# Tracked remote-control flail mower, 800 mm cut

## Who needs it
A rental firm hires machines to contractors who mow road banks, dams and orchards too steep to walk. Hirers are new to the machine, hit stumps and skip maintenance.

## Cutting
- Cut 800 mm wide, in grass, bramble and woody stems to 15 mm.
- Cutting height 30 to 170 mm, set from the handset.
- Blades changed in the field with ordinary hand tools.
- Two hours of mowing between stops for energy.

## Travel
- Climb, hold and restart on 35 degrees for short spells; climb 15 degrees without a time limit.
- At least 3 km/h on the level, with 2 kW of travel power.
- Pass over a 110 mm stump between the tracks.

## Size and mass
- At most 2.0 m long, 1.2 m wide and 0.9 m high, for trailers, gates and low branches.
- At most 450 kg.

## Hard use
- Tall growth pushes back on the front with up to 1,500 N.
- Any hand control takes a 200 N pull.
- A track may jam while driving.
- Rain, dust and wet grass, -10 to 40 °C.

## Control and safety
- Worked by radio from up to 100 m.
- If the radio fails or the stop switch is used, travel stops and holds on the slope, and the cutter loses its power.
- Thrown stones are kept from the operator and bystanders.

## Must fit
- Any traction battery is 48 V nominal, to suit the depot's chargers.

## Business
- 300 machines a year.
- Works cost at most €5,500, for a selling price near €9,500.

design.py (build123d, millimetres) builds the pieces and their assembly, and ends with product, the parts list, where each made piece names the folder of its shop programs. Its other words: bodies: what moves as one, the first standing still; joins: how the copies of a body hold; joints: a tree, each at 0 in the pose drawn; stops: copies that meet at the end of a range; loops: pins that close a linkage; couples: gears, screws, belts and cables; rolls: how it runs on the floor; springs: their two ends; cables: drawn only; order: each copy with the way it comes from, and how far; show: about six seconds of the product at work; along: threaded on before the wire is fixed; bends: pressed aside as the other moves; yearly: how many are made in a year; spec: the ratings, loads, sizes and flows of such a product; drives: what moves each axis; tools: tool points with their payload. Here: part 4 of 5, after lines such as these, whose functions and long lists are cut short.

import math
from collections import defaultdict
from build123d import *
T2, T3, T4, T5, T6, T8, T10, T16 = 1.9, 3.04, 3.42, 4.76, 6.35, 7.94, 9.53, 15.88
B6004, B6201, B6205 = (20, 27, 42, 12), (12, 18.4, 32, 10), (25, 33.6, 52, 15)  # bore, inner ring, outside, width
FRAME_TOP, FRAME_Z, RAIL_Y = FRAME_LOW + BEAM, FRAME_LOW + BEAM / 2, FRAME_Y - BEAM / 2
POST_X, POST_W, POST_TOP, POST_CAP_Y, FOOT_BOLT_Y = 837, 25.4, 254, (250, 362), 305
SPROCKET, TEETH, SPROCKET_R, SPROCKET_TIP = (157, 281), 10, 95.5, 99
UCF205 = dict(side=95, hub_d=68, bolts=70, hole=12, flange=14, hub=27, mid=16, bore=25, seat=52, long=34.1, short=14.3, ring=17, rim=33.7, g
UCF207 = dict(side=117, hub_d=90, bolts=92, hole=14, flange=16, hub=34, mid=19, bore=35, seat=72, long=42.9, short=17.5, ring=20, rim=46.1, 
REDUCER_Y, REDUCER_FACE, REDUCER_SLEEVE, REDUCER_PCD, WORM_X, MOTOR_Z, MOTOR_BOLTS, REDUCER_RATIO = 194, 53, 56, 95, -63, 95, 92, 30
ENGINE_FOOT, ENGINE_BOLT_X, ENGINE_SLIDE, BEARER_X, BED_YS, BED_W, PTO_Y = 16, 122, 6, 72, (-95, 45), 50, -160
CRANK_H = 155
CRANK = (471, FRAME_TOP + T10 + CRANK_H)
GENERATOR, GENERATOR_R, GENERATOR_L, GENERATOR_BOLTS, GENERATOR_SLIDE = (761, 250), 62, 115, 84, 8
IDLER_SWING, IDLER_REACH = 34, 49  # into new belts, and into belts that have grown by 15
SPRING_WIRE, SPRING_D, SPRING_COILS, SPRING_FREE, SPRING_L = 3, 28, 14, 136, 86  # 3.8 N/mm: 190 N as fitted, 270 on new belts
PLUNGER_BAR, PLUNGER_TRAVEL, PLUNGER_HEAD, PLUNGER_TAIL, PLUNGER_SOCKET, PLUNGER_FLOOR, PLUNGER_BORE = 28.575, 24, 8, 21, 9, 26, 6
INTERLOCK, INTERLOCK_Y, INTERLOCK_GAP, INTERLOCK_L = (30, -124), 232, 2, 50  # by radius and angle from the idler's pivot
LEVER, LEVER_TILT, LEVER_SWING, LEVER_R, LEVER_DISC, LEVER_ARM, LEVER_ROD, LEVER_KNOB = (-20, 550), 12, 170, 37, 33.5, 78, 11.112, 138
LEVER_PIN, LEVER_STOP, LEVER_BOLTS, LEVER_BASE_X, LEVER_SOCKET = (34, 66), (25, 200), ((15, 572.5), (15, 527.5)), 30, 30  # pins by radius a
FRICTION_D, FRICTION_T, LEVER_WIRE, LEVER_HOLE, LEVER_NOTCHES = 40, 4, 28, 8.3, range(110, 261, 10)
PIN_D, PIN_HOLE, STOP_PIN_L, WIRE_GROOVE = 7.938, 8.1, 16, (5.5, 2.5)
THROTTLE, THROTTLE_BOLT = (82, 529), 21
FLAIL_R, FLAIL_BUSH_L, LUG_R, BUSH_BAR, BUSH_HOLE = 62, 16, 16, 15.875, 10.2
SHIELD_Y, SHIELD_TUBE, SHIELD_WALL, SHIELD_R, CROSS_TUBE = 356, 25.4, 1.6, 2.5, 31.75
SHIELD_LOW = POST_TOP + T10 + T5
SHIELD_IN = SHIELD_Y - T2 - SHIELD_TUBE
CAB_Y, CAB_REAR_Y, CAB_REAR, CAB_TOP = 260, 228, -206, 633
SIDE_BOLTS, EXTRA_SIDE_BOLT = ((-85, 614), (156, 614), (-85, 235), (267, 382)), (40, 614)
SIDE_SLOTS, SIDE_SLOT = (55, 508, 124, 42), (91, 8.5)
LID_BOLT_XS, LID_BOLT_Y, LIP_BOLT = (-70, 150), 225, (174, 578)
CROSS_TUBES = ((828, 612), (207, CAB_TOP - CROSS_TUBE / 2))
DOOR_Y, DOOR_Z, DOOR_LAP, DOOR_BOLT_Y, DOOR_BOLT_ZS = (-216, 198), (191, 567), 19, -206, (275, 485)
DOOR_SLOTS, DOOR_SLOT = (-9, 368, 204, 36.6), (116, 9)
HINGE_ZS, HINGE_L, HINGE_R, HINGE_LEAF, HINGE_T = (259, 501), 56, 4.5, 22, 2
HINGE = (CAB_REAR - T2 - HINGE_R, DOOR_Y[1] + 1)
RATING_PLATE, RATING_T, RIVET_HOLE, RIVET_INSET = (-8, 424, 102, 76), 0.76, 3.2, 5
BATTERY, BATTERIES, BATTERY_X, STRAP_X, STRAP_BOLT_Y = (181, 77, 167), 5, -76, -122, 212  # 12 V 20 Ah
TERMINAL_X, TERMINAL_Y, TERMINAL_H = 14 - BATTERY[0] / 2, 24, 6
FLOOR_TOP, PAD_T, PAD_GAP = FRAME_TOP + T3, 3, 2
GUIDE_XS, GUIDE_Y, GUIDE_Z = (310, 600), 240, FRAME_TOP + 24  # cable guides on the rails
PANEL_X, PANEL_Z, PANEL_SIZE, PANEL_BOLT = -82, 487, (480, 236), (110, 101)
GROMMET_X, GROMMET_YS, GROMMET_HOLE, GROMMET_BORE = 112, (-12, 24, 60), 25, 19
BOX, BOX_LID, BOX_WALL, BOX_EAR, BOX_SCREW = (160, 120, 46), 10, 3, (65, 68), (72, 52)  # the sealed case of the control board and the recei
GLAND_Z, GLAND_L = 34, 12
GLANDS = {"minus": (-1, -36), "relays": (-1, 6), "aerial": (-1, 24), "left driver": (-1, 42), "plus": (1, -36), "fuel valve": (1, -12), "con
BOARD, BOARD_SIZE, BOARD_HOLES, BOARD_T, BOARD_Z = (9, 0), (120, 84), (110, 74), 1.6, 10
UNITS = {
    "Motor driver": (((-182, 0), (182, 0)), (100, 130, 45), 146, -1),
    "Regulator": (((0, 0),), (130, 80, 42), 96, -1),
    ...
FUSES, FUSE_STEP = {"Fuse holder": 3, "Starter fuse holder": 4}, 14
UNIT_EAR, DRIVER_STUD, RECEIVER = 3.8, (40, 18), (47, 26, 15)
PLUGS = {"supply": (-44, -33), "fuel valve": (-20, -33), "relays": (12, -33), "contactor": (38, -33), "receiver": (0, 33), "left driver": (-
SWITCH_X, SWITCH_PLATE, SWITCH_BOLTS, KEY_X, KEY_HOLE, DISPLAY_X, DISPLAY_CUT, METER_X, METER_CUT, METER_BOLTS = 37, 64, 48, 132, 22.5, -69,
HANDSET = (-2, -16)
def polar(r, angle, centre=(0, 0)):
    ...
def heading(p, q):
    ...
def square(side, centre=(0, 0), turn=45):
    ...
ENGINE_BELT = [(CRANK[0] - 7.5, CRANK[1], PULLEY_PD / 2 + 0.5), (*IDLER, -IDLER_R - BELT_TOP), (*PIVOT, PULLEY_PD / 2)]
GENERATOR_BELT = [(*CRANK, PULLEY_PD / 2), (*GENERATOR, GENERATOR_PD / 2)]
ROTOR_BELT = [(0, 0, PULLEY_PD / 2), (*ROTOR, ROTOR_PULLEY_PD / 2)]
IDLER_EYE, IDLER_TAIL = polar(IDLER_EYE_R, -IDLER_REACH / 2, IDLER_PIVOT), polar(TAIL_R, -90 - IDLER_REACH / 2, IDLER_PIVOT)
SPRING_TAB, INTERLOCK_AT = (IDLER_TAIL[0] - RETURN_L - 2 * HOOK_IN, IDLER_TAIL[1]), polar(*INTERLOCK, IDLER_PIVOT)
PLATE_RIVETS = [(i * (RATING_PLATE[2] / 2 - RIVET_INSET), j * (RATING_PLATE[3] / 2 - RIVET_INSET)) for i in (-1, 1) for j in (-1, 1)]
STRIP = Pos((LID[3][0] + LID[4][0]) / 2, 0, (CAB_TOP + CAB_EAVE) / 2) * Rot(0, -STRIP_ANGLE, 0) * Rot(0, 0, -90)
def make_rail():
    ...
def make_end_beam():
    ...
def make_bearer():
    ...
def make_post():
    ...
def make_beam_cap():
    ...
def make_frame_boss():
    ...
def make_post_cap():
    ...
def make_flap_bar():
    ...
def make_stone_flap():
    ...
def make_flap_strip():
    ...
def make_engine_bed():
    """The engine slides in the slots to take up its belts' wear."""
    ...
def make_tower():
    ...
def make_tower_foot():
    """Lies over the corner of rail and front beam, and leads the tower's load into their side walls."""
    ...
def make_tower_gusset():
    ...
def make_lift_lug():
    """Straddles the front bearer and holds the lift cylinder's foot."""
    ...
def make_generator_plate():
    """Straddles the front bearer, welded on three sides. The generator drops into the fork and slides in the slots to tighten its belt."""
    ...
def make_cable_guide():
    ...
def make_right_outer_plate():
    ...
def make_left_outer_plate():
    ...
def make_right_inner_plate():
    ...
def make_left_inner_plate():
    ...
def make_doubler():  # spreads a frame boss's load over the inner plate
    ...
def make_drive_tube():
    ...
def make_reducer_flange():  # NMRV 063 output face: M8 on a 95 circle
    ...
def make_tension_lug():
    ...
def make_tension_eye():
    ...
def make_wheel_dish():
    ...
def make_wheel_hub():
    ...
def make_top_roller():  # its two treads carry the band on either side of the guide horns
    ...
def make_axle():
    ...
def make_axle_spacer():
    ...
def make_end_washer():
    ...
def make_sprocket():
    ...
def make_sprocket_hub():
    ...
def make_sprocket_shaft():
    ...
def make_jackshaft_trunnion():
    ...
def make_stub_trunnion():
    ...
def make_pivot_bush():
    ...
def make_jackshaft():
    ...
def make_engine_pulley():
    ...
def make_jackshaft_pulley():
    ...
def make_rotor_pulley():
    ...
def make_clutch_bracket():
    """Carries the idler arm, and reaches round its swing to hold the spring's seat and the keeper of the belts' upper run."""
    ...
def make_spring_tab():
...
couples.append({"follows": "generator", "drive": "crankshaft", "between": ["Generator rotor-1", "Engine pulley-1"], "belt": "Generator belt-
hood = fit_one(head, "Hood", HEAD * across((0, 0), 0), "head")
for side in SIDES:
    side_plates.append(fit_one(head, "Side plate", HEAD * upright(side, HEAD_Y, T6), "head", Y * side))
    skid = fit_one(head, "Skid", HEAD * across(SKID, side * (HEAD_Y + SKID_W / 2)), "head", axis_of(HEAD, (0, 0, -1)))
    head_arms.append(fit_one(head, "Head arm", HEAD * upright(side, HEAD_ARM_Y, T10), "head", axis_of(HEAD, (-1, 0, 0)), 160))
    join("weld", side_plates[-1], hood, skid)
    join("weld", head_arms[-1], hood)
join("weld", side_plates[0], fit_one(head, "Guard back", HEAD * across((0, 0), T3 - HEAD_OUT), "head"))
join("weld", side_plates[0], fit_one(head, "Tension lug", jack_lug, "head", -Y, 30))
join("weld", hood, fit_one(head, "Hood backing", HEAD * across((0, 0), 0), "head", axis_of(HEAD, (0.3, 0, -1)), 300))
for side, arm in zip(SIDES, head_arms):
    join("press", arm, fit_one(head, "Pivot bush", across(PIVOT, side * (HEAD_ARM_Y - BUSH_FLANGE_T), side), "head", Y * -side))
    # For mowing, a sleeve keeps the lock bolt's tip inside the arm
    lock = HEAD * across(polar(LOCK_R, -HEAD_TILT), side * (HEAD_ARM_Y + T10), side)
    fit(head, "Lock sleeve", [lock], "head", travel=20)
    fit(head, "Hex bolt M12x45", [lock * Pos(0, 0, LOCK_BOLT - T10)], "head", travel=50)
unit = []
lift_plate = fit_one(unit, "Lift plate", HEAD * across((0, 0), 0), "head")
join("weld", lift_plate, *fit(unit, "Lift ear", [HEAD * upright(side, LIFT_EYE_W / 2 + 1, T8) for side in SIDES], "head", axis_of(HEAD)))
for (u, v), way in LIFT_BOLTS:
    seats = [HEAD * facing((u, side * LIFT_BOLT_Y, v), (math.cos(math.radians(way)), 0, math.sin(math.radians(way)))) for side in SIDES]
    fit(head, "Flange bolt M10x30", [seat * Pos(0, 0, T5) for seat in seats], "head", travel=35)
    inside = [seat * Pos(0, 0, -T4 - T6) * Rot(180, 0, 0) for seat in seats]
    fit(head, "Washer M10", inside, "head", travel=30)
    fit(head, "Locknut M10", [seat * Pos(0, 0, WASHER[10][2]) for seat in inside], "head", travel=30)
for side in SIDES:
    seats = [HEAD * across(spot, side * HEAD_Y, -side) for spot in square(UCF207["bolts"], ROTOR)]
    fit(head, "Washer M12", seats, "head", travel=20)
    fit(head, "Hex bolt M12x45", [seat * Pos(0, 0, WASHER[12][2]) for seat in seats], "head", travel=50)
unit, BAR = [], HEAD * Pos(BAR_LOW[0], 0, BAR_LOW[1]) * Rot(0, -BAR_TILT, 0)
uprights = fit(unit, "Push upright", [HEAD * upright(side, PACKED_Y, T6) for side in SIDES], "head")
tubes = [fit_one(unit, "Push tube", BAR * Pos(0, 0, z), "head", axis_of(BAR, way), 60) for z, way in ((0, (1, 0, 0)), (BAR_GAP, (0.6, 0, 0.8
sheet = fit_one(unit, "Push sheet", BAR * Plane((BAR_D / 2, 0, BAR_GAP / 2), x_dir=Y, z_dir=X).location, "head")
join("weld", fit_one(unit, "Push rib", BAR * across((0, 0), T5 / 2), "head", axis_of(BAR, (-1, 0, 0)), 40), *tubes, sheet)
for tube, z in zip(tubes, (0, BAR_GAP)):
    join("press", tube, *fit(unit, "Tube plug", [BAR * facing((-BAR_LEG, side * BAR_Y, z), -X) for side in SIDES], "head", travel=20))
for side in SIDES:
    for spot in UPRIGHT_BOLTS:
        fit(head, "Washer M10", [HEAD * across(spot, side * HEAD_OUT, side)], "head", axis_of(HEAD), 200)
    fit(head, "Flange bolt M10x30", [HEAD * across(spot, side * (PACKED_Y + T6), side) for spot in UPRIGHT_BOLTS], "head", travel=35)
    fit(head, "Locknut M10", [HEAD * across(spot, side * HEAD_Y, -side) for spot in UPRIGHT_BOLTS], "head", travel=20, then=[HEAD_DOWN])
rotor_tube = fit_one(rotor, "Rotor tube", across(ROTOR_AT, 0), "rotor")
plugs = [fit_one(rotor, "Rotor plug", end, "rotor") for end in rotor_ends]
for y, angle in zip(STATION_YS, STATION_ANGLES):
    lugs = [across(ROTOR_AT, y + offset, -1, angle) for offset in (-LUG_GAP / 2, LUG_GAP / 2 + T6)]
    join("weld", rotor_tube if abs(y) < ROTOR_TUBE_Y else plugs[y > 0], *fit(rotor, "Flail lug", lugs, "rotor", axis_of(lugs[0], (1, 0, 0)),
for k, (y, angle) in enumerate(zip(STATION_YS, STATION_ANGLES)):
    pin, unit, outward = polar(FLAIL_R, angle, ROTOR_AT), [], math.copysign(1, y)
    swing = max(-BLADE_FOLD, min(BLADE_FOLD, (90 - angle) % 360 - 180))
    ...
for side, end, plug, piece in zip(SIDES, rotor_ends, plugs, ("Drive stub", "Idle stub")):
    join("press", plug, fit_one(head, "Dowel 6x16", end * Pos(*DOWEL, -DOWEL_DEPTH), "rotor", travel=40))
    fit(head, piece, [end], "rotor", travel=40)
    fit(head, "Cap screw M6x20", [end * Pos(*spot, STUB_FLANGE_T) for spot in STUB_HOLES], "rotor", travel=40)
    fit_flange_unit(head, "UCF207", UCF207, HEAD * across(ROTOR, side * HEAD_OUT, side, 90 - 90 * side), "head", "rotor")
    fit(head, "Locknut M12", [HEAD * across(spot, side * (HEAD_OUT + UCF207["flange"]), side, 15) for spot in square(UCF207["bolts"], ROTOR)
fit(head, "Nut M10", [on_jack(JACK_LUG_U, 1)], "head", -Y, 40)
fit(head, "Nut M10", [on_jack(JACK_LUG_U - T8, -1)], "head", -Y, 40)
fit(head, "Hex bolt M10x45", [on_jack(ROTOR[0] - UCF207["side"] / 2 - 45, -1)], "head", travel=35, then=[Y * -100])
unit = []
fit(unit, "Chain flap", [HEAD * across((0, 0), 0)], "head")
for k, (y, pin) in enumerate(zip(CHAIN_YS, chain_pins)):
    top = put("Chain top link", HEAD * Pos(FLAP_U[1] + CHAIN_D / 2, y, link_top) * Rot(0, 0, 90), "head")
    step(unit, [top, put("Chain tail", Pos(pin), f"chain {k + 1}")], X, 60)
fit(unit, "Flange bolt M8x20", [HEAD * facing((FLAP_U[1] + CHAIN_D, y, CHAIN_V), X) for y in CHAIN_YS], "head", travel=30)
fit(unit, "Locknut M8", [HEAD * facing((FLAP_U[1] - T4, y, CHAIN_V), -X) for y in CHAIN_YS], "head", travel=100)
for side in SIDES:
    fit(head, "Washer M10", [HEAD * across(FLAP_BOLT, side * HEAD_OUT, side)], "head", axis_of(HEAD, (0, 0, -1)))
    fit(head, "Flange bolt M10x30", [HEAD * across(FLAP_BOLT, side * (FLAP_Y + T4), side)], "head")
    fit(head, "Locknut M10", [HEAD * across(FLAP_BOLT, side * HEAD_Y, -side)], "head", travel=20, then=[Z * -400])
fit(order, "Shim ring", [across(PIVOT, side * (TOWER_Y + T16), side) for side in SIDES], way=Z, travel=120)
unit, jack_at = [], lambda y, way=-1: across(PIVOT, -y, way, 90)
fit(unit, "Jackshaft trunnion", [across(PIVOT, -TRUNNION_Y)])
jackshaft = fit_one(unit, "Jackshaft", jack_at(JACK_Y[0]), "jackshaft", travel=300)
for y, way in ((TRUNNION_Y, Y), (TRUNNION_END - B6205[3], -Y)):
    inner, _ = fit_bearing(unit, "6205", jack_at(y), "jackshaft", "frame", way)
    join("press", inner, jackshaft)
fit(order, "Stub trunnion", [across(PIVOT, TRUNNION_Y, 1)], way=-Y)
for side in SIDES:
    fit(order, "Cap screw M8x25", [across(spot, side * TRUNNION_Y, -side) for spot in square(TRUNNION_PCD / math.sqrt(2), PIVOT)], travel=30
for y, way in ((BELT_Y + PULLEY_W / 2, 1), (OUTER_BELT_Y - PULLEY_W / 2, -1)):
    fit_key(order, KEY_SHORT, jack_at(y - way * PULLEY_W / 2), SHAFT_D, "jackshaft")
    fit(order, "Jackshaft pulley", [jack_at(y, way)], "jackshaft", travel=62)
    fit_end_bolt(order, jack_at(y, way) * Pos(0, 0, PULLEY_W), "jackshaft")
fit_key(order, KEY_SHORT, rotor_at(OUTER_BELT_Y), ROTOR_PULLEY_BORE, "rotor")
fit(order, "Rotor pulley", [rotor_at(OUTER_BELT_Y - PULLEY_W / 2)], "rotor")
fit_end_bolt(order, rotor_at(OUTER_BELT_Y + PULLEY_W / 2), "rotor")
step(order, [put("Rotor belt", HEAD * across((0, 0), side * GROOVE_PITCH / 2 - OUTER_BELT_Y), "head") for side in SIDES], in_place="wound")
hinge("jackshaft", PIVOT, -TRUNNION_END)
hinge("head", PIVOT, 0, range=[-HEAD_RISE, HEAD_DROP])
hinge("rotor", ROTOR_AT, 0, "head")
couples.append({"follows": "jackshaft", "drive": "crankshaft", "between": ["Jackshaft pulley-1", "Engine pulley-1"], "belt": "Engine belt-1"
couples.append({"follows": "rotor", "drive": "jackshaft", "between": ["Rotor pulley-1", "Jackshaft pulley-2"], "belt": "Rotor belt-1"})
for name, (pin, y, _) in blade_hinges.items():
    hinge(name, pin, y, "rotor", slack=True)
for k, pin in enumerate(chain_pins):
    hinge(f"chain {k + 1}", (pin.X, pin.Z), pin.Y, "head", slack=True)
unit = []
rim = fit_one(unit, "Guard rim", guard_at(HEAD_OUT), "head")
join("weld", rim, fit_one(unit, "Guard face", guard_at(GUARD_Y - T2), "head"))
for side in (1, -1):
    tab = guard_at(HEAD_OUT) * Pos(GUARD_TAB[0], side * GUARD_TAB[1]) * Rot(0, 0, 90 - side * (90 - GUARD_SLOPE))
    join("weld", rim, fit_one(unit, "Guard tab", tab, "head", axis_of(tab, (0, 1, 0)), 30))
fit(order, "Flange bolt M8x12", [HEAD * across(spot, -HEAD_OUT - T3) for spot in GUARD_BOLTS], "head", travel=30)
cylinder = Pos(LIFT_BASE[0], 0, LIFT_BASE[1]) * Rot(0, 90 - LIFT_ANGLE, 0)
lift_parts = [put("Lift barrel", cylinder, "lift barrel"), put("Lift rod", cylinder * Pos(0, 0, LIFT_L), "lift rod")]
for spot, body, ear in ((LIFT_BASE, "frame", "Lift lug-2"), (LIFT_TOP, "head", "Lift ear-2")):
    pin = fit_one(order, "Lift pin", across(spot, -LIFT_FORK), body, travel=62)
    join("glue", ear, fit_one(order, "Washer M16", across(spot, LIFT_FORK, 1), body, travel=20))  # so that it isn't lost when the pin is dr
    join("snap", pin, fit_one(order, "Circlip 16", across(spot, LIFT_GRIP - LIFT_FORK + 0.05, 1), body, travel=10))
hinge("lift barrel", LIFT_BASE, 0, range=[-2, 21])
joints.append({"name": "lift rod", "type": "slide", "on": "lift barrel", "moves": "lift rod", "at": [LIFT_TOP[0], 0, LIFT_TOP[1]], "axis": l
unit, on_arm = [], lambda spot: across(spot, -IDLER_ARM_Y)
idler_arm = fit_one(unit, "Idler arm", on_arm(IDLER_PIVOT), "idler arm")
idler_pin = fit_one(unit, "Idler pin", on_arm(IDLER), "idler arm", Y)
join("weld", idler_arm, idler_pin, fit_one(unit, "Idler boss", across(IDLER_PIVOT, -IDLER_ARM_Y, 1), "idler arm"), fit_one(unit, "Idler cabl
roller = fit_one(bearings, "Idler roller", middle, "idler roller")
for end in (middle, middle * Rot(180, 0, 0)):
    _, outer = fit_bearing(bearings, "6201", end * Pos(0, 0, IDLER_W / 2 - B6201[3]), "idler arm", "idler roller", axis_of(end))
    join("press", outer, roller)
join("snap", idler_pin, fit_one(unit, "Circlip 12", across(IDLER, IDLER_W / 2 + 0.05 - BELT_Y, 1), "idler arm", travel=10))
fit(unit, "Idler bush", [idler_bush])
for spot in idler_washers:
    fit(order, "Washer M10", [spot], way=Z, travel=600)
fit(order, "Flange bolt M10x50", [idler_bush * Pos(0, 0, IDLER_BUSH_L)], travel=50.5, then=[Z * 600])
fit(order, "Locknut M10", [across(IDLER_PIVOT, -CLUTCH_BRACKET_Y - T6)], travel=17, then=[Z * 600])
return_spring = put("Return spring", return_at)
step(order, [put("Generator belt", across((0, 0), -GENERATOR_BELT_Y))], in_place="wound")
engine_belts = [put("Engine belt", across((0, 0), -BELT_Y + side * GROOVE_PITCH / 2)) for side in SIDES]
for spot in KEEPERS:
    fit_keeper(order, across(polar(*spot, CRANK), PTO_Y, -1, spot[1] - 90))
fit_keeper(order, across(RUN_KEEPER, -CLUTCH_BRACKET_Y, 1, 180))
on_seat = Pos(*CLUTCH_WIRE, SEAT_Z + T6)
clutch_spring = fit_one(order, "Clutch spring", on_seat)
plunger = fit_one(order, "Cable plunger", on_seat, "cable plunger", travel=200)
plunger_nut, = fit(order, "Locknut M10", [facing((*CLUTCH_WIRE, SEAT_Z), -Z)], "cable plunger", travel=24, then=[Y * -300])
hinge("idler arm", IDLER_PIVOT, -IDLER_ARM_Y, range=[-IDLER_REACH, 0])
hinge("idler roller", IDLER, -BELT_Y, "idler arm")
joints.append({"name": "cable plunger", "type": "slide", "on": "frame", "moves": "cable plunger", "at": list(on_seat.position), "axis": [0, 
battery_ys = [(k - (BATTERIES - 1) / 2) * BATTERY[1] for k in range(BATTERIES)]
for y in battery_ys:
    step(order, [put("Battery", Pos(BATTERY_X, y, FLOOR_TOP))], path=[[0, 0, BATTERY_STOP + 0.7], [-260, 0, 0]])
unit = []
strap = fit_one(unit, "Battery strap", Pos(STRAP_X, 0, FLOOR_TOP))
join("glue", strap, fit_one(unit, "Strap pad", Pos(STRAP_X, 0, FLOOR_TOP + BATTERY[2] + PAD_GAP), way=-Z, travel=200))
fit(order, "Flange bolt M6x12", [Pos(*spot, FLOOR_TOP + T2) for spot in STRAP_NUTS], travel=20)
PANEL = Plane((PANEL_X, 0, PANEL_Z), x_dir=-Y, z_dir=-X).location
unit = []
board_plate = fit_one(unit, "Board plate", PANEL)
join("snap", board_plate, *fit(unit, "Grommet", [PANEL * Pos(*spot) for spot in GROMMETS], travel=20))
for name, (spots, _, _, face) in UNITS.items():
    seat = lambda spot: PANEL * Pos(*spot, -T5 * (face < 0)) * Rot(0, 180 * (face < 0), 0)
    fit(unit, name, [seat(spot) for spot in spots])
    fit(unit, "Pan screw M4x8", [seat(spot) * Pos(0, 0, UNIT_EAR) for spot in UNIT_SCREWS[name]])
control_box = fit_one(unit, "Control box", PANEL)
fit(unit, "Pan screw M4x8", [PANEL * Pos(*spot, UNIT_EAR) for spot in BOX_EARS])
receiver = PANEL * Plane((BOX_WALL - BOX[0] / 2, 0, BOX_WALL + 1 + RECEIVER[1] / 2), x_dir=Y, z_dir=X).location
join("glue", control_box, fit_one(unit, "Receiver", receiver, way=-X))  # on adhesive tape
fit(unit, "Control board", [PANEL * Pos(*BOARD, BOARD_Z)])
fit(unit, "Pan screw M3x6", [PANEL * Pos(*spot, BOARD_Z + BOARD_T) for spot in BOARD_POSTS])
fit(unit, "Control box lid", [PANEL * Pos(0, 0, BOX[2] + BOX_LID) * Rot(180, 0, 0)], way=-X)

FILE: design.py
fit(unit, "Pan screw M4x20", [PANEL * Pos(*spot, BOX[2] + BOX_LID) for spot in BOX_SCREWS])
fit_group(order, "board plate", unit, -X, 250)
fit(order, "Flange bolt M6x12", [PANEL * Pos(i * PANEL_BOLT[0], j * PANEL_BOLT[1]) for i in (-1, 1) for j in (-1, 1)], travel=30)

# The back with its door
unit, leaf = [], []
back = fit_one(unit, "Cabinet back", Pos())
door_at = Plane((CAB_REAR - T2, 0, 0), x_dir=Y, z_dir=X).location
door = fit_one(leaf, "Door", door_at, "door")
join("weld", door, *fit(leaf, "Door mesh", [door_at * Pos(DOOR_SLOTS[0] + side * DOOR_SLOTS[2] / 2, DOOR_SLOTS[1], T2) for side in SIDES], "door"))
fit_group(unit, "door", leaf, -X)
for z in HINGE_ZS:
    halves = put("Hinge wall leaf", Pos(*HINGE, z)), put("Hinge door leaf", Pos(*HINGE, z), "door")
    step(unit, halves, -X)
    join("weld", back, halves[0])
    join("weld", door, halves[1])
join("press", back, *fit(unit, "Clinch nut M6", [facing((CAB_REAR + T3, *spot), X) for spot in BACK_NUTS], travel=20))
fit_group(order, "cabinet back", unit, -X)
fit(order, "Flange bolt M6x12", [facing((*spot, FRAME_TOP - T3), -Z) for spot in FLOOR_NUTS], travel=20)
for k, z in enumerate(DOOR_BOLT_ZS):
    name, seat = f"door bolt {k + 1}", (CAB_REAR - T2, DOOR_BOLT_Y, z)
    fit(order, "Flange bolt M6x12", [facing(seat, -X)], name, travel=20)
    joints.append({"name": name, "type": "screw", "on": "frame", "moves": name, "at": list(seat), "axis": [-1, 0, 0], "pitch": 1, "range": [0, 360 * 13], "comes_out": True})
joints.append({"name": "door", "type": "hinge", "on": "frame", "moves": "door", "at": [*HINGE, sum(HINGE_ZS) / 2], "axis": [0, 0, -1], "range": [0, 110], "holds_by": "hand",
               "after": {"door bolt 1": 360 * 13, "door bolt 2": 360 * 13}})

# The right side with its two levers, and the left side
unit, base = [], []
fit(unit, "Right cabinet side", [Pos()])
rating_plate = across(RATING_PLATE[:2], -CAB_Y)
fit(unit, "Rating plate", [rating_plate])
fit(unit, "Rivet", [rating_plate * Pos(*spot, RATING_T) for spot in PLATE_RIVETS], travel=10)
lever_at = lambda lift, turn=0: across(LEVER, -CAB_Y - lift, -1, turn)
lever_base = fit_one(base, "Lever base", lever_at(0))
cable_stop = Plane((LEVER_BASE_X - T6 - 1, -CAB_Y - T8 - LEVER_WIRE, LEVER[1] + LEVER_PIN[0]), x_dir=Z, z_dir=X).location
join("weld", fit_one(base, "Cable stop", cable_stop, way=-Y, travel=30), lever_base, fit_one(base, "Wire guide", cable_stop * Rot(180, 0, 0), travel=30))
fit_group(unit, "lever base", base, -Y)
fit(unit, "Flange bolt M6x20", [across(spot, -CAB_Y - T8) for spot in LEVER_BOLTS], travel=20.5, then=[Z * -15, Y * -40])
fit(unit, "Locknut M6", [across(spot, T2 - CAB_Y, 1) for spot in LEVER_BOLTS], travel=20)
adjuster_nut = fit_one(unit, "Nut M6", cable_stop * Pos(0, 0, T6) * Rot(0, 0, 30), way=-Y, travel=30)
adjuster = cable_stop * Pos(0, 0, T6 + 10)
join("glue", "Cable stop-1", adjuster_nut, fit_one(unit, "Cable adjuster", adjuster, travel=30))  # threadlocker that a spanner breaks
fit(unit, "Flange bolt M8x30", [across(LEVER, T2 - CAB_Y, 1)], travel=35)
friction = fit_one(unit, "Friction washer", lever_at(T8))
handle, lever_face = [], T8 + FRICTION_T + T5
lever = fit_one(handle, "Clutch lever", lever_at(T8 + FRICTION_T, LEVER_TILT), "clutch lever")
on_lever = lambda r: lever_at(lever_face + BUSH_BAR / 2, LEVER_TILT) * Pos(0, r) * Rot(-90, 0, 0)
stop_pin = fit_one(handle, "Stop pin", lever_at(lever_face - STOP_PIN_L) * Pos(*polar(*LEVER_STOP)), "clutch lever")
join("weld", lever, stop_pin, fit_one(handle, "Lever cable pin", lever_at(T8 + FRICTION_T) * Pos(*polar(*LEVER_PIN)), "clutch lever"))
join("weld", lever, fit_one(handle, "Lever socket", on_lever(LEVER_ARM - LEVER_SOCKET), "clutch lever", -Y))
fit(handle, "Thin nut M10", [on_lever(LEVER_ARM)], "clutch lever")
fit(handle, "Lever rod", [on_lever(LEVER_ROD_START)], "clutch lever")
fit_group(unit, "clutch lever", handle, -Y)
fit(unit, "Disc spring", [lever_at(lever_face)], travel=20)
fit(unit, "Washer M8", [lever_at(lever_face + DISC_SPRING_H)], travel=20)
fit(unit, "Cap locknut M8", [lever_at(lever_face + DISC_SPRING_H + WASHER[8][2])], travel=20)
throttle = [put("Throttle body", across(THROTTLE, -CAB_Y)), put("Throttle lever", across(THROTTLE, -CAB_Y), "throttle lever")]
step(unit, throttle, -Y)
throttle_bolts = [(THROTTLE[0], THROTTLE[1] + up * THROTTLE_BOLT) for up in (-1, 1)]
fit(unit, "Hex bolt M6x16", [across(spot, -CAB_Y - 3) for spot in throttle_bolts])
fit(unit, "Flange nut M6", [across(spot, T2 - CAB_Y, 1) for spot in throttle_bolts], travel=20)  # their flanges bridge the vent slots
fit_group(order, "right side", unit, path=[[0, -14, 0], [0, 0, 500]])
fit(order, "Flange bolt M6x10", [across(spot, -CAB_Y) for spot in SIDE_BOLTS], travel=15)
step(order, [put("Left cabinet side", Pos())], path=[[0, 14, 0], [0, 0, 500]])
fit(order, "Flange bolt M6x10", [across(spot, CAB_Y, 1) for spot in SIDE_BOLTS], travel=15)
fit(order, "Flange bolt M8x12", [across(EXTRA_SIDE_BOLT, CAB_Y, 1)], travel=15)
# Right back, the cable's pin is 8 degrees past dead centre, so the cable's pull holds the lever on its stop; the friction washer steadies it on the way
hinge("clutch lever", LEVER, -CAB_Y - lever_face, range=[-LEVER_SWING, 0], holds_by=[friction, lever])
hinge("throttle lever", THROTTLE, -CAB_Y - 22, range=[0, 45], holds_by=throttle)
# The lever draws 62 mm of wire: 38 raise the idler into new belts and the spring takes the rest, of which it gives 16 back as they grow by 15
couples.append({"follows": "idler arm", "drive": "clutch lever", "ratio": IDLER_SWING / LEVER_SWING, "cable": True})

# The lid with its controls
unit, switch = [], STRIP * Pos(SWITCH_X, 0)
lid = fit_one(unit, "Lid", Pos())
fit(unit, "Main switch body", [switch * Pos(0, 0, -T2)], way=axis_of(STRIP, (0, 0, -1)))
switch_parts = [put("Main switch plate", switch), put("Main switch knob", switch, "main switch")]
step(unit, switch_parts, axis_of(STRIP))
fit(unit, "Pan screw M4x12", [switch * Pos(*spot, 3) for spot in square(SWITCH_BOLTS)])
fit(unit, "Key switch", [STRIP * Pos(KEY_X, 0)])
fit(unit, "Key switch nut", [STRIP * Pos(KEY_X, 0, -T2) * Rot(180, 0, 0)])
join("snap", lid, fit_one(unit, "Display", STRIP * Pos(DISPLAY_X, 0)))
fit(unit, "Hour meter", [STRIP * Pos(METER_X, 0)])
meter_screws = [STRIP * Pos(METER_X + side * METER_BOLTS / 2, 0) for side in SIDES]
fit(unit, "Pan screw M3x10", [spot * Pos(0, 0, 3) for spot in meter_screws])
fit(unit, "Nut M3", [spot * Pos(0, 0, -T2) * Rot(180, 0, 0) for spot in meter_screws])
fit_group(order, "lid", unit, path=[[0, 0, 92], [-12, 0, 0], [0, 0, 400]])
fit(order, "Star knob", [on_lever(LEVER_KNOB - 1)], "clutch lever")
fit(order, "Flange bolt M6x12", [Pos(LID_BOLT_XS[0], side * LID_BOLT_Y, CAB_TOP) for side in SIDES])
fit(order, "Flange bolt M6x12", [facing((CAB_REAR - T2, *spot), -X) for spot in BACK_NUTS[:2]])
joints.append({"name": "main switch", "type": "hinge", "on": "frame", "moves": "main switch", "at": list(switch.position), "axis": list(axis_of(STRIP)), "range": [0, 90], "holds_by": switch_parts})

# Both shields and their cross tubes, one weldment
unit, SHIELD_TUBES = [], ("front", "brow", "top", "slope", "rear", "lower")
cross_tubes = fit(unit, "Cross tube", [Pos(x, 0, z) * Rot(0, 0, 90) for x, z in CROSS_TUBES])
for side in SIDES:
    tubes = [fit_one(unit, f"Shield {name} tube", across(p, side * (SHIELD_IN + SHIELD_TUBE / 2), -1, heading(p, q)), way=Y * side) for name, (p, q, _, _) in zip(SHIELD_TUBES, shield_tubes())]
    for tube, following in zip(tubes, tubes[1:] + tubes[:1]):
        join("weld", tube, following)
    join("weld", tubes[0], cross_tubes[0], fit_one(unit, "Shield foot", Pos(POST_X, side * FOOT_BOLT_Y, POST_TOP + T10) * Rot(0, 0, 90 - side * 90), way=-Z))
    join("weld", cross_tubes[1], *tubes[3:5], fit_one(unit, "Shield tab", Pos(LID_BOLT_XS[1], side * LID_BOLT_Y, CAB_TOP)))
    join("weld", fit_one(unit, "Shield", upright(side, SHIELD_Y - T2, T2), way=Y * side), *tubes)
fit_group(order, "shields", unit, Z, 520)
fit(order, "Flange bolt M8x16", [Pos(POST_X, side * FOOT_BOLT_Y, SHIELD_LOW) for side in SIDES], travel=20, then=[X * -80, Z * 600])
fit(order, "Flange bolt M6x12", [Pos(LID_BOLT_XS[1], side * LID_BOLT_Y, CAB_TOP + T3) for side in SIDES], travel=20)
join("rests", fit_one(order, "Handset", Pos(*HANDSET, CAB_TOP)), lid)


# ---------------------------------------------------------------- Wiring

def cable(d, colour, *corners, first="frame", last="frame", bend=None):
    """Straight runs between the corners, joined by bends of 3.5 diameters; either end may ride on another body."""
    corners = [Vector(c) for c in corners]
    ways = [(q - p).normalized() for p, q in zip(corners, corners[1:])]
    points = [(first, corners[0], ways[0])]
    for corner, before, after in zip(corners[1:], ways, ways[1:]):
        back = (bend or 3.5 * d) * math.tan(math.radians(before.get_angle(after)) / 2)
        points += [("frame", corner - before * back, before), ("frame", corner + after * back, after)]
    points.append((last, corners[-1], ways[-1]))
    return {"d": d, "finish": colour, "through": [[body, [round(v, 2) for v in p], [round(v, 4) for v in way]] for body, p, way in points]}


def on_panel(x, y, z):
    return (PANEL * Pos(x, y, z)).position


def on_unit(name, x, y, z, copy=0):
    """x and y run as on the plate, and z away from the face that the unit stands on."""
    spots, _, _, face = UNITS[name]
    return on_panel(spots[copy][0] + x, spots[copy][1] + y, z if face > 0 else -T5 - z)


def on_driver(side, inward, up, out):
    return on_unit("Motor driver", side * inward, up, out, int(side < 0))


def driver_stud(side, sign, lug):
    """The lower (0) or upper (1) lug on a driver's plus or minus stud."""
    return on_driver(side, 0, sign * DRIVER_STUD[0], UNITS["Motor driver"][1][2] + 6 + MAIN * lug)


def stud(name, end, way=0, lug=0):
    """A lug on the lower (-1) terminal of the contactor or a fuse holder, or on one of its upper (1) ones."""
    _, width, height = UNITS[name][1]
    return on_unit(name, (end > 0) * (way - (FUSES.get(name, 1) - 1) / 2) * FUSE_STEP, end * width / 4, height + lug / 2)


def pole(battery, sign):
    return Vector(BATTERY_X + TERMINAL_X, battery_ys[battery] - sign * TERMINAL_Y, FLOOR_TOP + BATTERY[2] + TERMINAL_H)


def from_board(name, gland=None, across_it=0, height=GLAND_Z):
    """The run from a socket of the board to just inside its gland."""
    (x, y), (side, at) = PLUGS[name], GLANDS[gland or name]
    x, y = x + BOARD[0] + across_it, y + BOARD[1]
    return [on_panel(x, y, BOARD_Z + BOARD_T), on_panel(x, y, height), *[on_panel(side * (BOX[0] / 2 - 12), at, GLAND_Z)] * (abs(at - y) > 1)]


def outside_box(gland, x=GROMMET_X):
    side, y = GLANDS[gland]
    return on_panel(side * x, y, GLAND_Z)


def under_lid(x, y, depth):
    return (STRIP * Pos(x, y, -depth)).position


def leaving(point, way):
    return point, point + way


def arriving(point, way):
    return point + way, point


def through_plate(side, row, right, up, behind, ahead):
    """The run through a grommet on the right (1) or the left (-1), from the door's side to the engine's."""
    return [on_panel(side * GROMMET_X + right, GROMMET_YS[row] + up, z) for z in (behind, -ahead)]


# 48 V: batteries 1 to 4 in series, 20 Ah. The fuse holder on their plus has three ways: 150 A through the contactor (200 A) to the two drivers (75 A peak
#   each), all in 25 mm2; 50 A from the regulator (56 V, 35 A); and 5 A through the main switch's first pole to the converter and the voltmeter.
#   The sensor round the minus lead tells the regulator the batteries' current and temperature, and it holds their charge to 6 A.
#   Each driver has three phase leads of 10 mm2 to its motor, and a fourth cable for the Hall sensors and the 48 V brake.
# 12 V: battery 5. Its fuse holder has four ways: 200 A to the starter (16 mm2); 25 A to the relays, which switch the starter's solenoid and reverse the
#   lift pump (11 A); 10 A from the converter (13.8 V, 6 A); and 5 A through the main switch's second pole and the key switch to the board and the hour meter.
#   The board switches the relays' coils, the contactor's coil (0.7 A) and the engine's fuel valve (1 A), all off when the radio falls silent.
#   So the main switch carries no drive current: it drops the contactor, which stops both tracks, and shuts off the fuel.
#   Every lug has a rubber boot, and the minus of both rails is joined in the converter.
# 5 V: the board's regulator (1 A) feeds its controller and the receiver. Each driver has a signal cable from the board.
#   The leads that pass under the silencer run in glass-fibre sleeve, and all are tied at each guide.
#   The receiver's aerial leaves the steel cabinet by a vent behind the left shield.
# Two Bowden cables work the belt clutch and the engine's speed lever.
SLEEVED, MAIN, HEAVY, PHASE, MEDIUM, LIGHT, SIGNAL, RED, BLACK = 12, 9, 7, 6.3, 5, 4, 3, "red rubber", "black rubber"
SOLENOID, INJECTION_PUMP = Vector(CRANK[0] - 142, -40, CRANK[1] + 112), Vector(CRANK[0] + 80, -110, CRANK[1] + 130)
FUSE, STARTER_FUSE = FUSES
on_switch = lambda x, depth=35, out=47: (under_lid(SWITCH_X + x, -29, depth), under_lid(SWITCH_X + x, -out, depth))
along_rail = lambda side, y, z, *xs: [(x, side * (GUIDE_Y + y), GUIDE_Z + z) for x in xs]
on_key = lambda x, depth=34: (under_lid(KEY_X + x, -10, depth), under_lid(KEY_X + x, -38, depth))
on_converter = lambda x, y: on_unit("Converter", x * 26.5, y, UNITS["Converter"][1][2])
on_relay = lambda k, y: on_unit("Relay block", k * UNITS["Relay block"][1][0] / 3, y, UNITS["Relay block"][1][2])
on_regulator = lambda side, y: on_unit("Regulator", side * UNITS["Regulator"][1][0] / 2, y, 22)
over = lambda point, y: Vector(point.X, point.Y, PANEL_Z + y)
upper_lug = lambda side, sign: PANEL_X - driver_stud(side, sign, 1).X
sensor_y = UNITS["Battery sensor"][0][0][1]
cables = [cable(MAIN, BLACK, pole(k, -1) + Z * MAIN / 2, pole(k + 1, 1) + Z * MAIN / 2) for k in range(3)] + [
    # The drives and their charging
    cable(MAIN, RED, pole(0, 1), over(pole(0, 1), -82), stud(FUSE, -1, lug=MAIN)),
    cable(MAIN, RED, stud(FUSE, 1, 2, MAIN), stud("Contactor", -1, lug=MAIN)),
    cable(MAIN, RED, stud("Contactor", 1, lug=MAIN), *through_plate(1, 2, 0, 0, 64.5, -upper_lug(-1, 1)), driver_stud(-1, 1, 1)),
    cable(MAIN, RED, driver_stud(-1, 1, 0), driver_stud(1, 1, 0)),
    cable(MAIN, BLACK, pole(3, -1), on_panel(-GROMMET_X, sensor_y, 70), on_panel(-GROMMET_X, sensor_y, upper_lug(1, -1)), driver_stud(1, -1, 1)),
    cable(MAIN, BLACK, driver_stud(1, -1, 0), driver_stud(-1, -1, 0)),
    cable(SLEEVED, BLACK, *leaving(Vector(GENERATOR[0] - GENERATOR_R, -52, GENERATOR[1]), X * -43), *along_rail(1, -3.2, 0, 656, 245), (245, 40, GUIDE_Z),
          (245, 40, 402), *arriving(on_unit("Regulator", -40, -40, 22), Z * -45)),
    cable(MEDIUM, RED, on_regulator(1, GROMMET_YS[0] - 4), *through_plate(1, 0, 3, -4, 53, T5 + 22)[::-1], stud(FUSE, 1, 0, MEDIUM)),
    cable(MEDIUM, BLACK, *leaving(on_regulator(-1, -28), Y * 28), on_panel(-93, -28, -72), driver_stud(1, -1, 1) + X * 7),
    cable(SIGNAL, BLACK, *leaving(on_unit("Battery sensor", 10, 10, 16), X * -11), *through_plate(-1, 0, 5, -5, 27, T5 + 22), on_regulator(-1, GROMMET_YS[0] - 5)),
    # The converter and the voltmeter
    cable(LIGHT, RED, *leaving(stud(FUSE, 1, 1), X * -55), *on_switch(20)[::-1]),
    cable(LIGHT, RED, *on_switch(-22), (-186, 60, 535), *arriving(on_converter(1, -12), X * -50)),
    cable(LIGHT, BLACK, *leaving(on_converter(1, 12), X * -80), *arriving(pole(3, -1) - X * 6, Vector(-30, 0, 24))),
    cable(SIGNAL, BLACK, *leaving(on_converter(1, 0), X * -22), (-145, 100, 552), under_lid(DISPLAY_X, 0, 48), under_lid(DISPLAY_X, 0, 20)),
    cable(LIGHT, RED, *leaving(on_converter(-1, -12), X * -50), *arriving(stud(STARTER_FUSE, 1, 0), X * -30)),
    cable(LIGHT, BLACK, *leaving(on_converter(-1, 0), X * -66), *arriving(pole(4, -1) - X * 5, Vector(-18, 20, 30))),
    # The starter
    cable(HEAVY, RED, pole(4, 1), over(pole(4, 1), -82), stud(STARTER_FUSE, -1, lug=HEAVY)),
    cable(HEAVY, RED, stud(STARTER_FUSE, 1, 3, HEAVY), *through_plate(-1, 0, -4, -2.5, 53.5, 100), (245, -110, 330), *along_rail(-1, -4.5, 0, 255, 345), *arriving(SOLENOID + Vector(-7, 0, 6), Y * -155)),
    cable(HEAVY, BLACK, *leaving(pole(4, -1), Z * 30), on_panel(-150, -50, 82), *through_plate(-1, 0, 2, 4, 82, 140), (250, 100, 330), (270, 115, 195),
          *arriving(Vector(CRANK[0] - ENGINE_BOLT_X, BED_YS[1] + 20, CRANK[1] - CRANK_H + 8), Y * 40)),
    # The controls
    cable(LIGHT, RED, *leaving(stud(STARTER_FUSE, 1, 1), X * -18), *arriving(on_relay(-1, -8), X * -28)),
    cable(LIGHT, BLACK, *leaving(pole(4, -1) + Y * 5, Vector(-20, 4, 30)), *arriving(on_relay(0, -8), X * -50)),
    cable(LIGHT, RED, *leaving(stud(STARTER_FUSE, 1, 2), X * -44), *on_switch(-8, 22)[::-1]),
    cable(LIGHT, RED, *on_switch(6, 12), *on_key(0, 22)[::-1]),
    cable(LIGHT, RED, *leaving(from_board("supply", "plus", -2)[0], Vector(-22, 0, -16)), on_panel(45, -48, GLAND_Z), outside_box("plus", 62), outside_box("plus", 108), on_panel(108, -36, 100), *on_key(4)[::-1]),
    cable(LIGHT, BLACK, *from_board("supply", "minus", 2, 42), outside_box("minus", 136), on_panel(-136, -60, 100), *arriving(pole(4, -1) - Y * 5, Vector(-22, -8, 26))),
    cable(SIGNAL, RED, *on_key(-4), (-170, -90, 528), (-168, 60, 528), under_lid(METER_X + 6, -8, 62), under_lid(METER_X + 6, -8, 30)),
    cable(SIGNAL, BLACK, *leaving(on_converter(-1, 12), X * -22), under_lid(METER_X - 12, 6, 44), under_lid(METER_X - 12, 6, 30)),
    cable(SIGNAL, BLACK, *from_board("contactor"), outside_box("contactor", 130), on_unit("Contactor", -30, -24, GLAND_Z)),
    cable(SIGNAL, BLACK, *from_board("relays", height=42), outside_box("relays", 147)),
    cable(SIGNAL, BLACK, *from_board("fuel valve", height=48), *through_plate(1, 0, -4, 0, GLAND_Z, 80), (236, -130, 285), *along_rail(-1, 2, -6.5, 240, 358), (358, -225, 460), *arriving(INJECTION_PUMP - X * 16, X * -100)),
    cable(LIGHT, RED, *leaving(on_relay(1, 9), X * -20), *through_plate(-1, 1, -1, -6, 60, 90), (256, -112, 345), *along_rail(-1, 2, 5, 270, 332), *arriving(SOLENOID + Vector(-8, 0, -8), Y * -132)),
    cable(LIGHT, BLACK, *leaving(on_relay(1, 0), X * -30), *through_plate(-1, 1, 5, -3, 70, 80), (238, -122, 305), *along_rail(-1, 6, 0, 246, 345), (420, -172, INTERLOCK_AT[1]),
          *arriving((interlock * Pos(0, 0, -INTERLOCK_L)).position, Y * 24)),
    cable(6, BLACK, *leaving(on_relay(0, 8), X * -42), *through_plate(-1, 1, -4, 4, 82, 120), (236, 120, 300), *along_rail(1, 6.2, 0, 245, 690), (690, 130, 400),
          *arriving((cylinder * Pos(-68, 34, 62)).position, Y * 60), last="lift barrel"),
    cable(SIGNAL, BLACK, *leaving((receiver * Pos(10, RECEIVER[1] / 2, 8)).position, X * -14), *from_board("receiver", "aerial", height=44)[1::-1]),

    cable(2, BLACK, *leaving((receiver * Pos(18, 4, RECEIVER[2])).position, Y * -12), on_panel(-50, 24, GLAND_Z), outside_box("aerial", 98),
          *through_plate(-1, 1, 5, 4, GLAND_Z, 70), *arriving(Vector(150, CAB_Y + 40, SIDE_SLOTS[1] + SIDE_SLOTS[3]), Y * -200), bend=6),
    cable(SIGNAL, BLACK, *from_board("left driver"), outside_box("left driver", 104), *through_plate(-1, 2, 0, 0, GLAND_Z, T5 + 20), on_driver(1, 50, 58, 20)),
    cable(SIGNAL, BLACK, *from_board("right driver"), *through_plate(1, 1, 0, 0, GLAND_Z, T5 + 20), on_driver(-1, 50, 24, 20)),
]
for side in SIDES:
    socket = Vector(SPROCKET[0] + WORM_X - 56, side * REDUCER_Y, SPROCKET[1] + MOTOR_Z + 159)
    for d, y in ((PHASE, -16), (PHASE, -7), (PHASE, 2), (6, 14)):
        lead, end = on_driver(side, UNITS["Motor driver"][0][1][0] - REDUCER_Y - y, UNITS["Motor driver"][1][1] / 2, 20), socket + Y * side * y
        cables.append(cable(d, BLACK, *leaving(lead, Z * 30), over(end, lead.Z + 30 - PANEL_Z), end))
upper, lower = (adjuster * Pos(0, 0, 18)).position, (on_seat * Pos(0, 0, SPRING_L + PLUNGER_HEAD)).position
sheath = [upper, upper + X * 20, Vector(lower.X, lower.Y, upper.Z), lower]
cables += [
    cable(6, "grey plastic", *sheath, last="cable plunger", bend=130),
    cable(2, "bright steel", Vector(polar(*LEVER_PIN, LEVER)[0], upper.Y, upper.Z), *sheath[1:3], Vector(lower.X, lower.Y, IDLER_EYE[1] + WIRE_GROOVE[0] / 2),
          first="clutch lever", last="idler arm", bend=130),
    cable(LIGHT, "grey plastic", *leaving(Vector(THROTTLE[0] + 33, -CAB_Y - 12, THROTTLE[1] + 13), Vector(46, 0, 18)), (400, -272, 530), *arriving(INJECTION_PUMP - Y * 16, Y * -70), bend=45),
]


def copies(piece, shape):
    return [place * shape for place in places[piece]]


if __name__ == "__main__":
    assembly = Compound(children=[
        *copies("Rail", make_rail()),  # Rail
        *copies("End beam", make_end_beam()),  # End beam
        *copies("Bearer", make_bearer()),  # Bearer
        *copies("Engine bed", make_engine_bed()),  # Engine bed
        *copies("Beam cap", make_beam_cap()),  # Beam cap
        *copies("Frame boss", make_frame_boss()),  # Frame boss
        *copies("Tower foot", make_tower_foot()),  # Tower foot
        *copies("Tower", make_tower()),  # Tower
        *copies("Tower gusset", make_tower_gusset()),  # Tower gusset
        *copies("Post", make_post()),  # Post
        *copies("Post cap", make_post_cap()),  # Post cap
        *copies("Lift lug", make_lift_lug()),  # Lift lug
        *copies("Cabinet portal", make_cabinet_portal()),  # Cabinet portal
        *copies("Cable guide", make_cable_guide()),  # Cable guide
        *copies("Generator plate", make_generator_plate()),  # Generator plate
        *copies("Clutch bracket", make_clutch_bracket()),  # Clutch bracket
        *copies("Spring seat", make_spring_seat()),  # Spring seat
        *copies("Spring tab", make_spring_tab()),  # Spring tab
        *copies("Switch tab", make_switch_tab()),  # Switch tab
        *copies("Flap bar", make_flap_bar()),  # Flap bar
        *copies("Stone flap", make_stone_flap()),  # Stone flap
        *copies("Flap strip", make_flap_strip()),  # Flap strip
        *copies("Cabinet floor", make_cabinet_floor()),  # Cabinet floor
        *copies("Clinch nut M6", make_clinch_nut()),  # Clinch nut M6
        *copies("Battery stop", make_battery_stop()),  # Battery stop
        *copies("Panel bar", make_panel_bar()),  # Panel bar
        *copies("Lid bar", make_lid_bar()),  # Lid bar
        *copies("Grommet", make_grommet()),  # Grommet
        *copies("Start interlock", make_interlock()),  # Start interlock
        *copies("Thin nut M12x1", make_fine_nut()),  # Thin nut M12x1
        *copies("Right inner plate", make_right_inner_plate()),  # Right inner plate
        *copies("Tension lug", make_tension_lug()),  # Tension lug
        *copies("Doubler", make_doubler()),  # Doubler
        *copies("Drive tube", make_drive_tube()),  # Drive tube
        *copies("Reducer flange", make_reducer_flange()),  # Reducer flange
        *copies("Flange bolt M16x30", make_flange_bolt(16, 30)),  # Flange bolt M16x30
        *copies("Reducer wheel", make_reducer_wheel()),  # Reducer wheel
        *copies("Reducer worm", make_reducer_worm()),  # Reducer worm
        *copies("Reducer case", make_reducer_case()),  # Reducer case
        *copies("Motor case", make_motor_case()),  # Motor case
        *copies("Motor rotor", make_motor_rotor()),  # Motor rotor
        *copies("Cap screw M8x20", make_cap_screw(8, 20)),  # Cap screw M8x20
        *copies("Flange bolt M8x20", make_flange_bolt(8, 20)),  # Flange bolt M8x20
        *copies("Sprocket shaft", make_sprocket_shaft()),  # Sprocket shaft
        *copies("Key 8x7x50", make_key(50)),  # Key 8x7x50
        *copies("Key 8x7x32", make_key(32)),  # Key 8x7x32
        *copies("Sprocket hub", make_sprocket_hub()),  # Sprocket hub
        *copies("Sprocket", make_sprocket()),  # Sprocket
        *copies("End washer", make_end_washer()),  # End washer
        *copies("Hex bolt M10x25", make_hex_bolt(10, 25)),  # Hex bolt M10x25
        *copies("Wheel hub", make_wheel_hub()),  # Wheel hub
        *copies("Wheel dish", make_wheel_dish()),  # Wheel dish
        *copies("Axle", make_axle()),  # Axle
        *copies("Bearing 6004 inner ring", make_inner_ring(B6004)),  # Bearing 6004 inner ring
        *copies("Bearing 6004 outer ring", make_outer_ring(B6004)),  # Bearing 6004 outer ring
        *copies("Axle spacer", make_axle_spacer()),  # Axle spacer
        *copies("Top roller", make_top_roller()),  # Top roller
        *copies("Right outer plate", make_right_outer_plate()),  # Right outer plate
        *copies("UCF205 housing", make_flange_housing(UCF205)),  # UCF205 housing
        *copies("UCF205 outer ring", make_flange_outer_ring(UCF205)),  # UCF205 outer ring
        *copies("UCF205 inner ring", make_flange_inner_ring(UCF205)),  # UCF205 inner ring
        *copies("Grub screw M6x5", make_grub_screw(6, 5)),  # Grub screw M6x5
        *copies("Flange bolt M10x35", make_flange_bolt(10, 35)),  # Flange bolt M10x35
        *copies("Locknut M10", make_nut(10, locking=True)),  # Locknut M10
        *copies("Washer M16", make_washer(16)),  # Washer M16
        *copies("Locknut M16", make_nut(16, locking=True)),  # Locknut M16
        *copies("Tension eye", make_tension_eye()),  # Tension eye
        *copies("Nut M10", make_nut(10)),  # Nut M10
        *copies("Tension rod", make_rod()),  # Tension rod
        *copies("Track", make_track()),  # Track
        *copies("Left inner plate", make_left_inner_plate()),  # Left inner plate
        *copies("Left outer plate", make_left_outer_plate()),  # Left outer plate
        *copies("Engine crankcase", make_engine_crankcase()),  # Engine crankcase
        *copies("Engine crankshaft", make_engine_crankshaft()),  # Engine crankshaft
        *copies("Engine cowl", make_engine_cowl()),  # Engine cowl
        *copies("Engine tank", make_engine_tank()),  # Engine tank
        *copies("Engine silencer", make_engine_silencer()),  # Engine silencer
        *copies("Engine air cleaner", make_engine_air_cleaner()),  # Engine air cleaner
        *copies("Engine starter", make_engine_starter()),  # Engine starter
        *copies("Flange bolt M10x45", make_flange_bolt(10, 45)),  # Flange bolt M10x45
        *copies("Washer M10", make_washer(10)),  # Washer M10
        *copies("Engine pulley", make_engine_pulley()),  # Engine pulley
        *copies("Cap screw M10x25", make_cap_screw(10, 25)),  # Cap screw M10x25
        *copies("Generator case", make_generator_case()),  # Generator case
        *copies("Generator rotor", make_generator_rotor()),  # Generator rotor
        *copies("Hood", make_hood()),  # Hood
        *copies("Side plate", make_side_plate()),  # Side plate
        *copies("Skid", make_skid()),  # Skid
        *copies("Head arm", make_head_arm()),  # Head arm
        *copies("Lock sleeve", make_lock_sleeve()),  # Lock sleeve
        *copies("Guard back", make_guard_back()),  # Guard back
        *copies("Hood backing", make_hood_backing()),  # Hood backing
        *copies("Pivot bush", make_pivot_bush()),  # Pivot bush
        *copies("Lift plate", make_lift_plate()),  # Lift plate
        *copies("Lift ear", make_lift_ear()),  # Lift ear
        *copies("Washer M12", make_washer(12)),  # Washer M12
        *copies("Hex bolt M12x45", make_hex_bolt(12, 45)),  # Hex bolt M12x45
        *copies("Push upright", make_push_upright()),  # Push upright
        *copies("Push tube", make_push_tube()),  # Push tube
        *copies("Push sheet", make_push_sheet()),  # Push sheet
        *copies("Push rib", make_push_rib()),  # Push rib
        *copies("Tube plug", make_tube_plug()),  # Tube plug
        *copies("Flange bolt M10x30", make_flange_bolt(10, 30)),  # Flange bolt M10x30
        *copies("Rotor tube", make_rotor_tube()),  # Rotor tube
        *copies("Rotor plug", make_rotor_plug()),  # Rotor plug
        *copies("Flail lug", make_flail_lug()),  # Flail lug
        *copies("Flail bush", make_flail_bush()),  # Flail bush
        *copies("Straight blade", make_straight_blade()),  # Straight blade
        *copies("Bent blade", make_bent_blade()),  # Bent blade
        *copies("Hex bolt M10x45", make_hex_bolt(10, 45)),  # Hex bolt M10x45
        *copies("Drive stub", make_drive_stub()),  # Drive stub
        *copies("Dowel 6x16", make_dowel()),  # Dowel 6x16
        *copies("Cap screw M6x20", make_cap_screw(6, 20)),  # Cap screw M6x20
        *copies("UCF207 housing", make_flange_housing(UCF207)),  # UCF207 housing
        *copies("UCF207 outer ring", make_flange_outer_ring(UCF207)),  # UCF207 outer ring
        *copies("UCF207 inner ring", make_flange_inner_ring(UCF207)),  # UCF207 inner ring
        *copies("Grub screw M8x6", make_grub_screw(8, 6)),  # Grub screw M8x6
        *copies("Locknut M12", make_nut(12, locking=True)),  # Locknut M12
        *copies("Idle stub", make_idle_stub()),  # Idle stub
        *copies("Chain flap", make_chain_flap()),  # Chain flap
        *copies("Chain top link", make_chain_top()),  # Chain top link
        *copies("Chain tail", make_chain_tail()),  # Chain tail
        *copies("Locknut M8", make_nut(8, locking=True)),  # Locknut M8
        *copies("Jackshaft trunnion", make_jackshaft_trunnion()),  # Jackshaft trunnion
        *copies("Jackshaft", make_jackshaft()),  # Jackshaft
        *copies("Bearing 6205 inner ring", make_inner_ring(B6205)),  # Bearing 6205 inner ring
        *copies("Bearing 6205 outer ring", make_outer_ring(B6205)),  # Bearing 6205 outer ring
        *copies("Stub trunnion", make_stub_trunnion()),  # Stub trunnion
        *copies("Shim ring", make_shim()),  # Shim ring
        *copies("Cap screw M8x25", make_cap_screw(8, 25)),  # Cap screw M8x25
        *copies("Jackshaft pulley", make_jackshaft_pulley()),  # Jackshaft pulley
        *copies("Rotor pulley", make_rotor_pulley()),  # Rotor pulley
        *copies("Idler roller", make_idler_roller()),  # Idler roller
        *copies("Bearing 6201 inner ring", make_inner_ring(B6201)),  # Bearing 6201 inner ring
        *copies("Bearing 6201 outer ring", make_outer_ring(B6201)),  # Bearing 6201 outer ring
        *copies("Idler pin", make_idler_pin()),  # Idler pin
        *copies("Circlip 12", make_circlip(12)),  # Circlip 12
        *copies("Rotor belt", make_belt(ROTOR_BELT)),  # Rotor belt
        *copies("Guard rim", make_guard_rim()),  # Guard rim
        *copies("Guard face", make_guard_face()),  # Guard face
        *copies("Guard tab", make_guard_tab()),  # Guard tab
        *copies("Flange bolt M8x12", make_flange_bolt(8, 12)),  # Flange bolt M8x12
        *copies("Lift barrel", make_lift_barrel()),  # Lift barrel
        *copies("Lift rod", make_lift_rod()),  # Lift rod

        *copies("Lift pin", make_lift_pin()),  # Lift pin
        *copies("Circlip 16", make_circlip(16)),  # Circlip 16
        *copies("Idler arm", make_idler_arm()),  # Idler arm
        *copies("Idler boss", make_idler_boss()),  # Idler boss
        *copies("Idler cable pin", make_idler_cable_pin()),  # Idler cable pin
        *copies("Idler bush", make_idler_bush()),  # Idler bush
        *copies("Flange bolt M10x50", make_flange_bolt(10, 50)),  # Flange bolt M10x50
        *copies("Return spring", make_return_spring()),  # Return spring
        *copies("Generator belt", make_belt(GENERATOR_BELT)),  # Generator belt
        *copies("Engine belt", make_belt(ENGINE_BELT, cogs=True)),  # Engine belt
        *copies("Nut M8", make_nut(8)),  # Nut M8
        *copies("Belt keeper", make_keeper()),  # Belt keeper
        *copies("Clutch spring", make_clutch_spring()),  # Clutch spring
        *copies("Cable plunger", make_cable_plunger()),  # Cable plunger
        *copies("Battery", make_battery()),  # Battery
        *copies("Battery strap", make_battery_strap()),  # Battery strap
        *copies("Strap pad", make_strap_pad()),  # Strap pad
        *copies("Flange bolt M6x12", make_flange_bolt(6, 12)),  # Flange bolt M6x12
        *copies("Board plate", make_board_plate()),  # Board plate
        *copies("Motor driver", make_unit("Motor driver")),  # Motor driver
        *copies("Pan screw M4x8", make_pan_screw(4, 8)),  # Pan screw M4x8
        *copies("Contactor", make_unit("Contactor")),  # Contactor
        *copies("Fuse holder", make_unit("Fuse holder")),  # Fuse holder
        *copies("Starter fuse holder", make_unit("Starter fuse holder")),  # Starter fuse holder
        *copies("Relay block", make_unit("Relay block")),  # Relay block
        *copies("Converter", make_unit("Converter")),  # Converter
        *copies("Regulator", make_unit("Regulator")),  # Regulator
        *copies("Battery sensor", make_unit("Battery sensor")),  # Battery sensor
        *copies("Control box", make_control_box()),  # Control box
        *copies("Receiver", make_receiver()),  # Receiver
        *copies("Control board", make_control_board()),  # Control board
        *copies("Pan screw M3x6", make_pan_screw(3, 6)),  # Pan screw M3x6
        *copies("Control box lid", make_control_box_lid()),  # Control box lid
        *copies("Pan screw M4x20", make_pan_screw(4, 20)),  # Pan screw M4x20
        *copies("Cabinet back", make_cabinet_back()),  # Cabinet back
        *copies("Door", make_door()),  # Door
        *copies("Door mesh", make_door_mesh()),  # Door mesh
        *copies("Hinge wall leaf", make_hinge_wall_leaf()),  # Hinge wall leaf
        *copies("Hinge door leaf", make_hinge_door_leaf()),  # Hinge door leaf
        *copies("Right cabinet side", make_right_cabinet_side()),  # Right cabinet side
        *copies("Rating plate", make_rating_plate()),  # Rating plate
        *copies("Rivet", make_rivet()),  # Rivet
        *copies("Lever base", make_lever_base()),  # Lever base
        *copies("Cable stop", make_cable_stop()),  # Cable stop
        *copies("Wire guide", make_wire_guide()),  # Wire guide
        *copies("Nut M6", make_nut(6)),  # Nut M6
        *copies("Cable adjuster", make_cable_adjuster()),  # Cable adjuster
        *copies("Flange bolt M6x20", make_flange_bolt(6, 20)),  # Flange bolt M6x20
        *copies("Locknut M6", make_nut(6, locking=True)),  # Locknut M6
        *copies("Flange bolt M8x30", make_flange_bolt(8, 30)),  # Flange bolt M8x30
        *copies("Friction washer", make_friction_washer()),  # Friction washer
        *copies("Clutch lever", make_clutch_lever()),  # Clutch lever
        *copies("Stop pin", make_stop_pin()),  # Stop pin
        *copies("Lever cable pin", make_lever_cable_pin()),  # Lever cable pin
        *copies("Lever socket", make_lever_socket()),  # Lever socket
        *copies("Thin nut M10", make_nut(10, thin=True)),  # Thin nut M10
        *copies("Lever rod", make_lever_rod()),  # Lever rod
        *copies("Disc spring", make_disc_spring()),  # Disc spring
        *copies("Washer M8", make_washer(8)),  # Washer M8
        *copies("Cap locknut M8", make_cap_nut()),  # Cap locknut M8
        *copies("Throttle body", make_throttle_body()),  # Throttle body
        *copies("Throttle lever", make_throttle_lever()),  # Throttle lever
        *copies("Hex bolt M6x16", make_hex_bolt(6, 16)),  # Hex bolt M6x16
        *copies("Flange nut M6", make_flange_nut(6)),  # Flange nut M6
        *copies("Flange bolt M6x10", make_flange_bolt(6, 10)),  # Flange bolt M6x10
        *copies("Left cabinet side", make_left_cabinet_side()),  # Left cabinet side
        *copies("Lid", make_lid()),  # Lid
        *copies("Main switch body", make_switch_body()),  # Main switch body
        *copies("Main switch plate", make_switch_plate()),  # Main switch plate
        *copies("Main switch knob", make_switch_knob()),  # Main switch knob
        *copies("Pan screw M4x12", make_pan_screw(4, 12)),  # Pan screw M4x12
        *copies("Key switch", make_key_switch()),  # Key switch
        *copies("Key switch nut", make_key_switch_nut()),  # Key switch nut
        *copies("Display", make_display()),  # Display
        *copies("Hour meter", make_hour_meter()),  # Hour meter
        *copies("Pan screw M3x10", make_pan_screw(3, 10)),  # Pan screw M3x10
        *copies("Nut M3", make_nut(3)),  # Nut M3
        *copies("Star knob", make_star_knob()),  # Star knob
        *copies("Cross tube", make_cross_tube()),  # Cross tube
        *copies("Shield front tube", make_shield_front_tube()),  # Shield front tube
        *copies("Shield brow tube", make_shield_brow_tube()),  # Shield brow tube
        *copies("Shield top tube", make_shield_top_tube()),  # Shield top tube
        *copies("Shield slope tube", make_shield_slope_tube()),  # Shield slope tube
        *copies("Shield rear tube", make_shield_rear_tube()),  # Shield rear tube
        *copies("Shield lower tube", make_shield_lower_tube()),  # Shield lower tube
        *copies("Shield foot", make_shield_foot()),  # Shield foot
        *copies("Shield tab", make_shield_tab()),  # Shield tab
        *copies("Shield", make_shield()),  # Shield
        *copies("Flange bolt M8x16", make_flange_bolt(8, 16)),  # Flange bolt M8x16
        *copies("Handset", make_handset()),  # Handset
    ])

FLANGE_BOLTS = ((6, 10), (6, 12), (6, 20), (8, 12), (8, 16), (8, 20), (8, 30), (10, 30), (10, 35), (10, 45), (10, 50), (16, 30))
PAINT, ZINC, STEEL, LOADED = "#4c4e53 paint", "zinc steel", "mild steel S235", "structural steel S355"
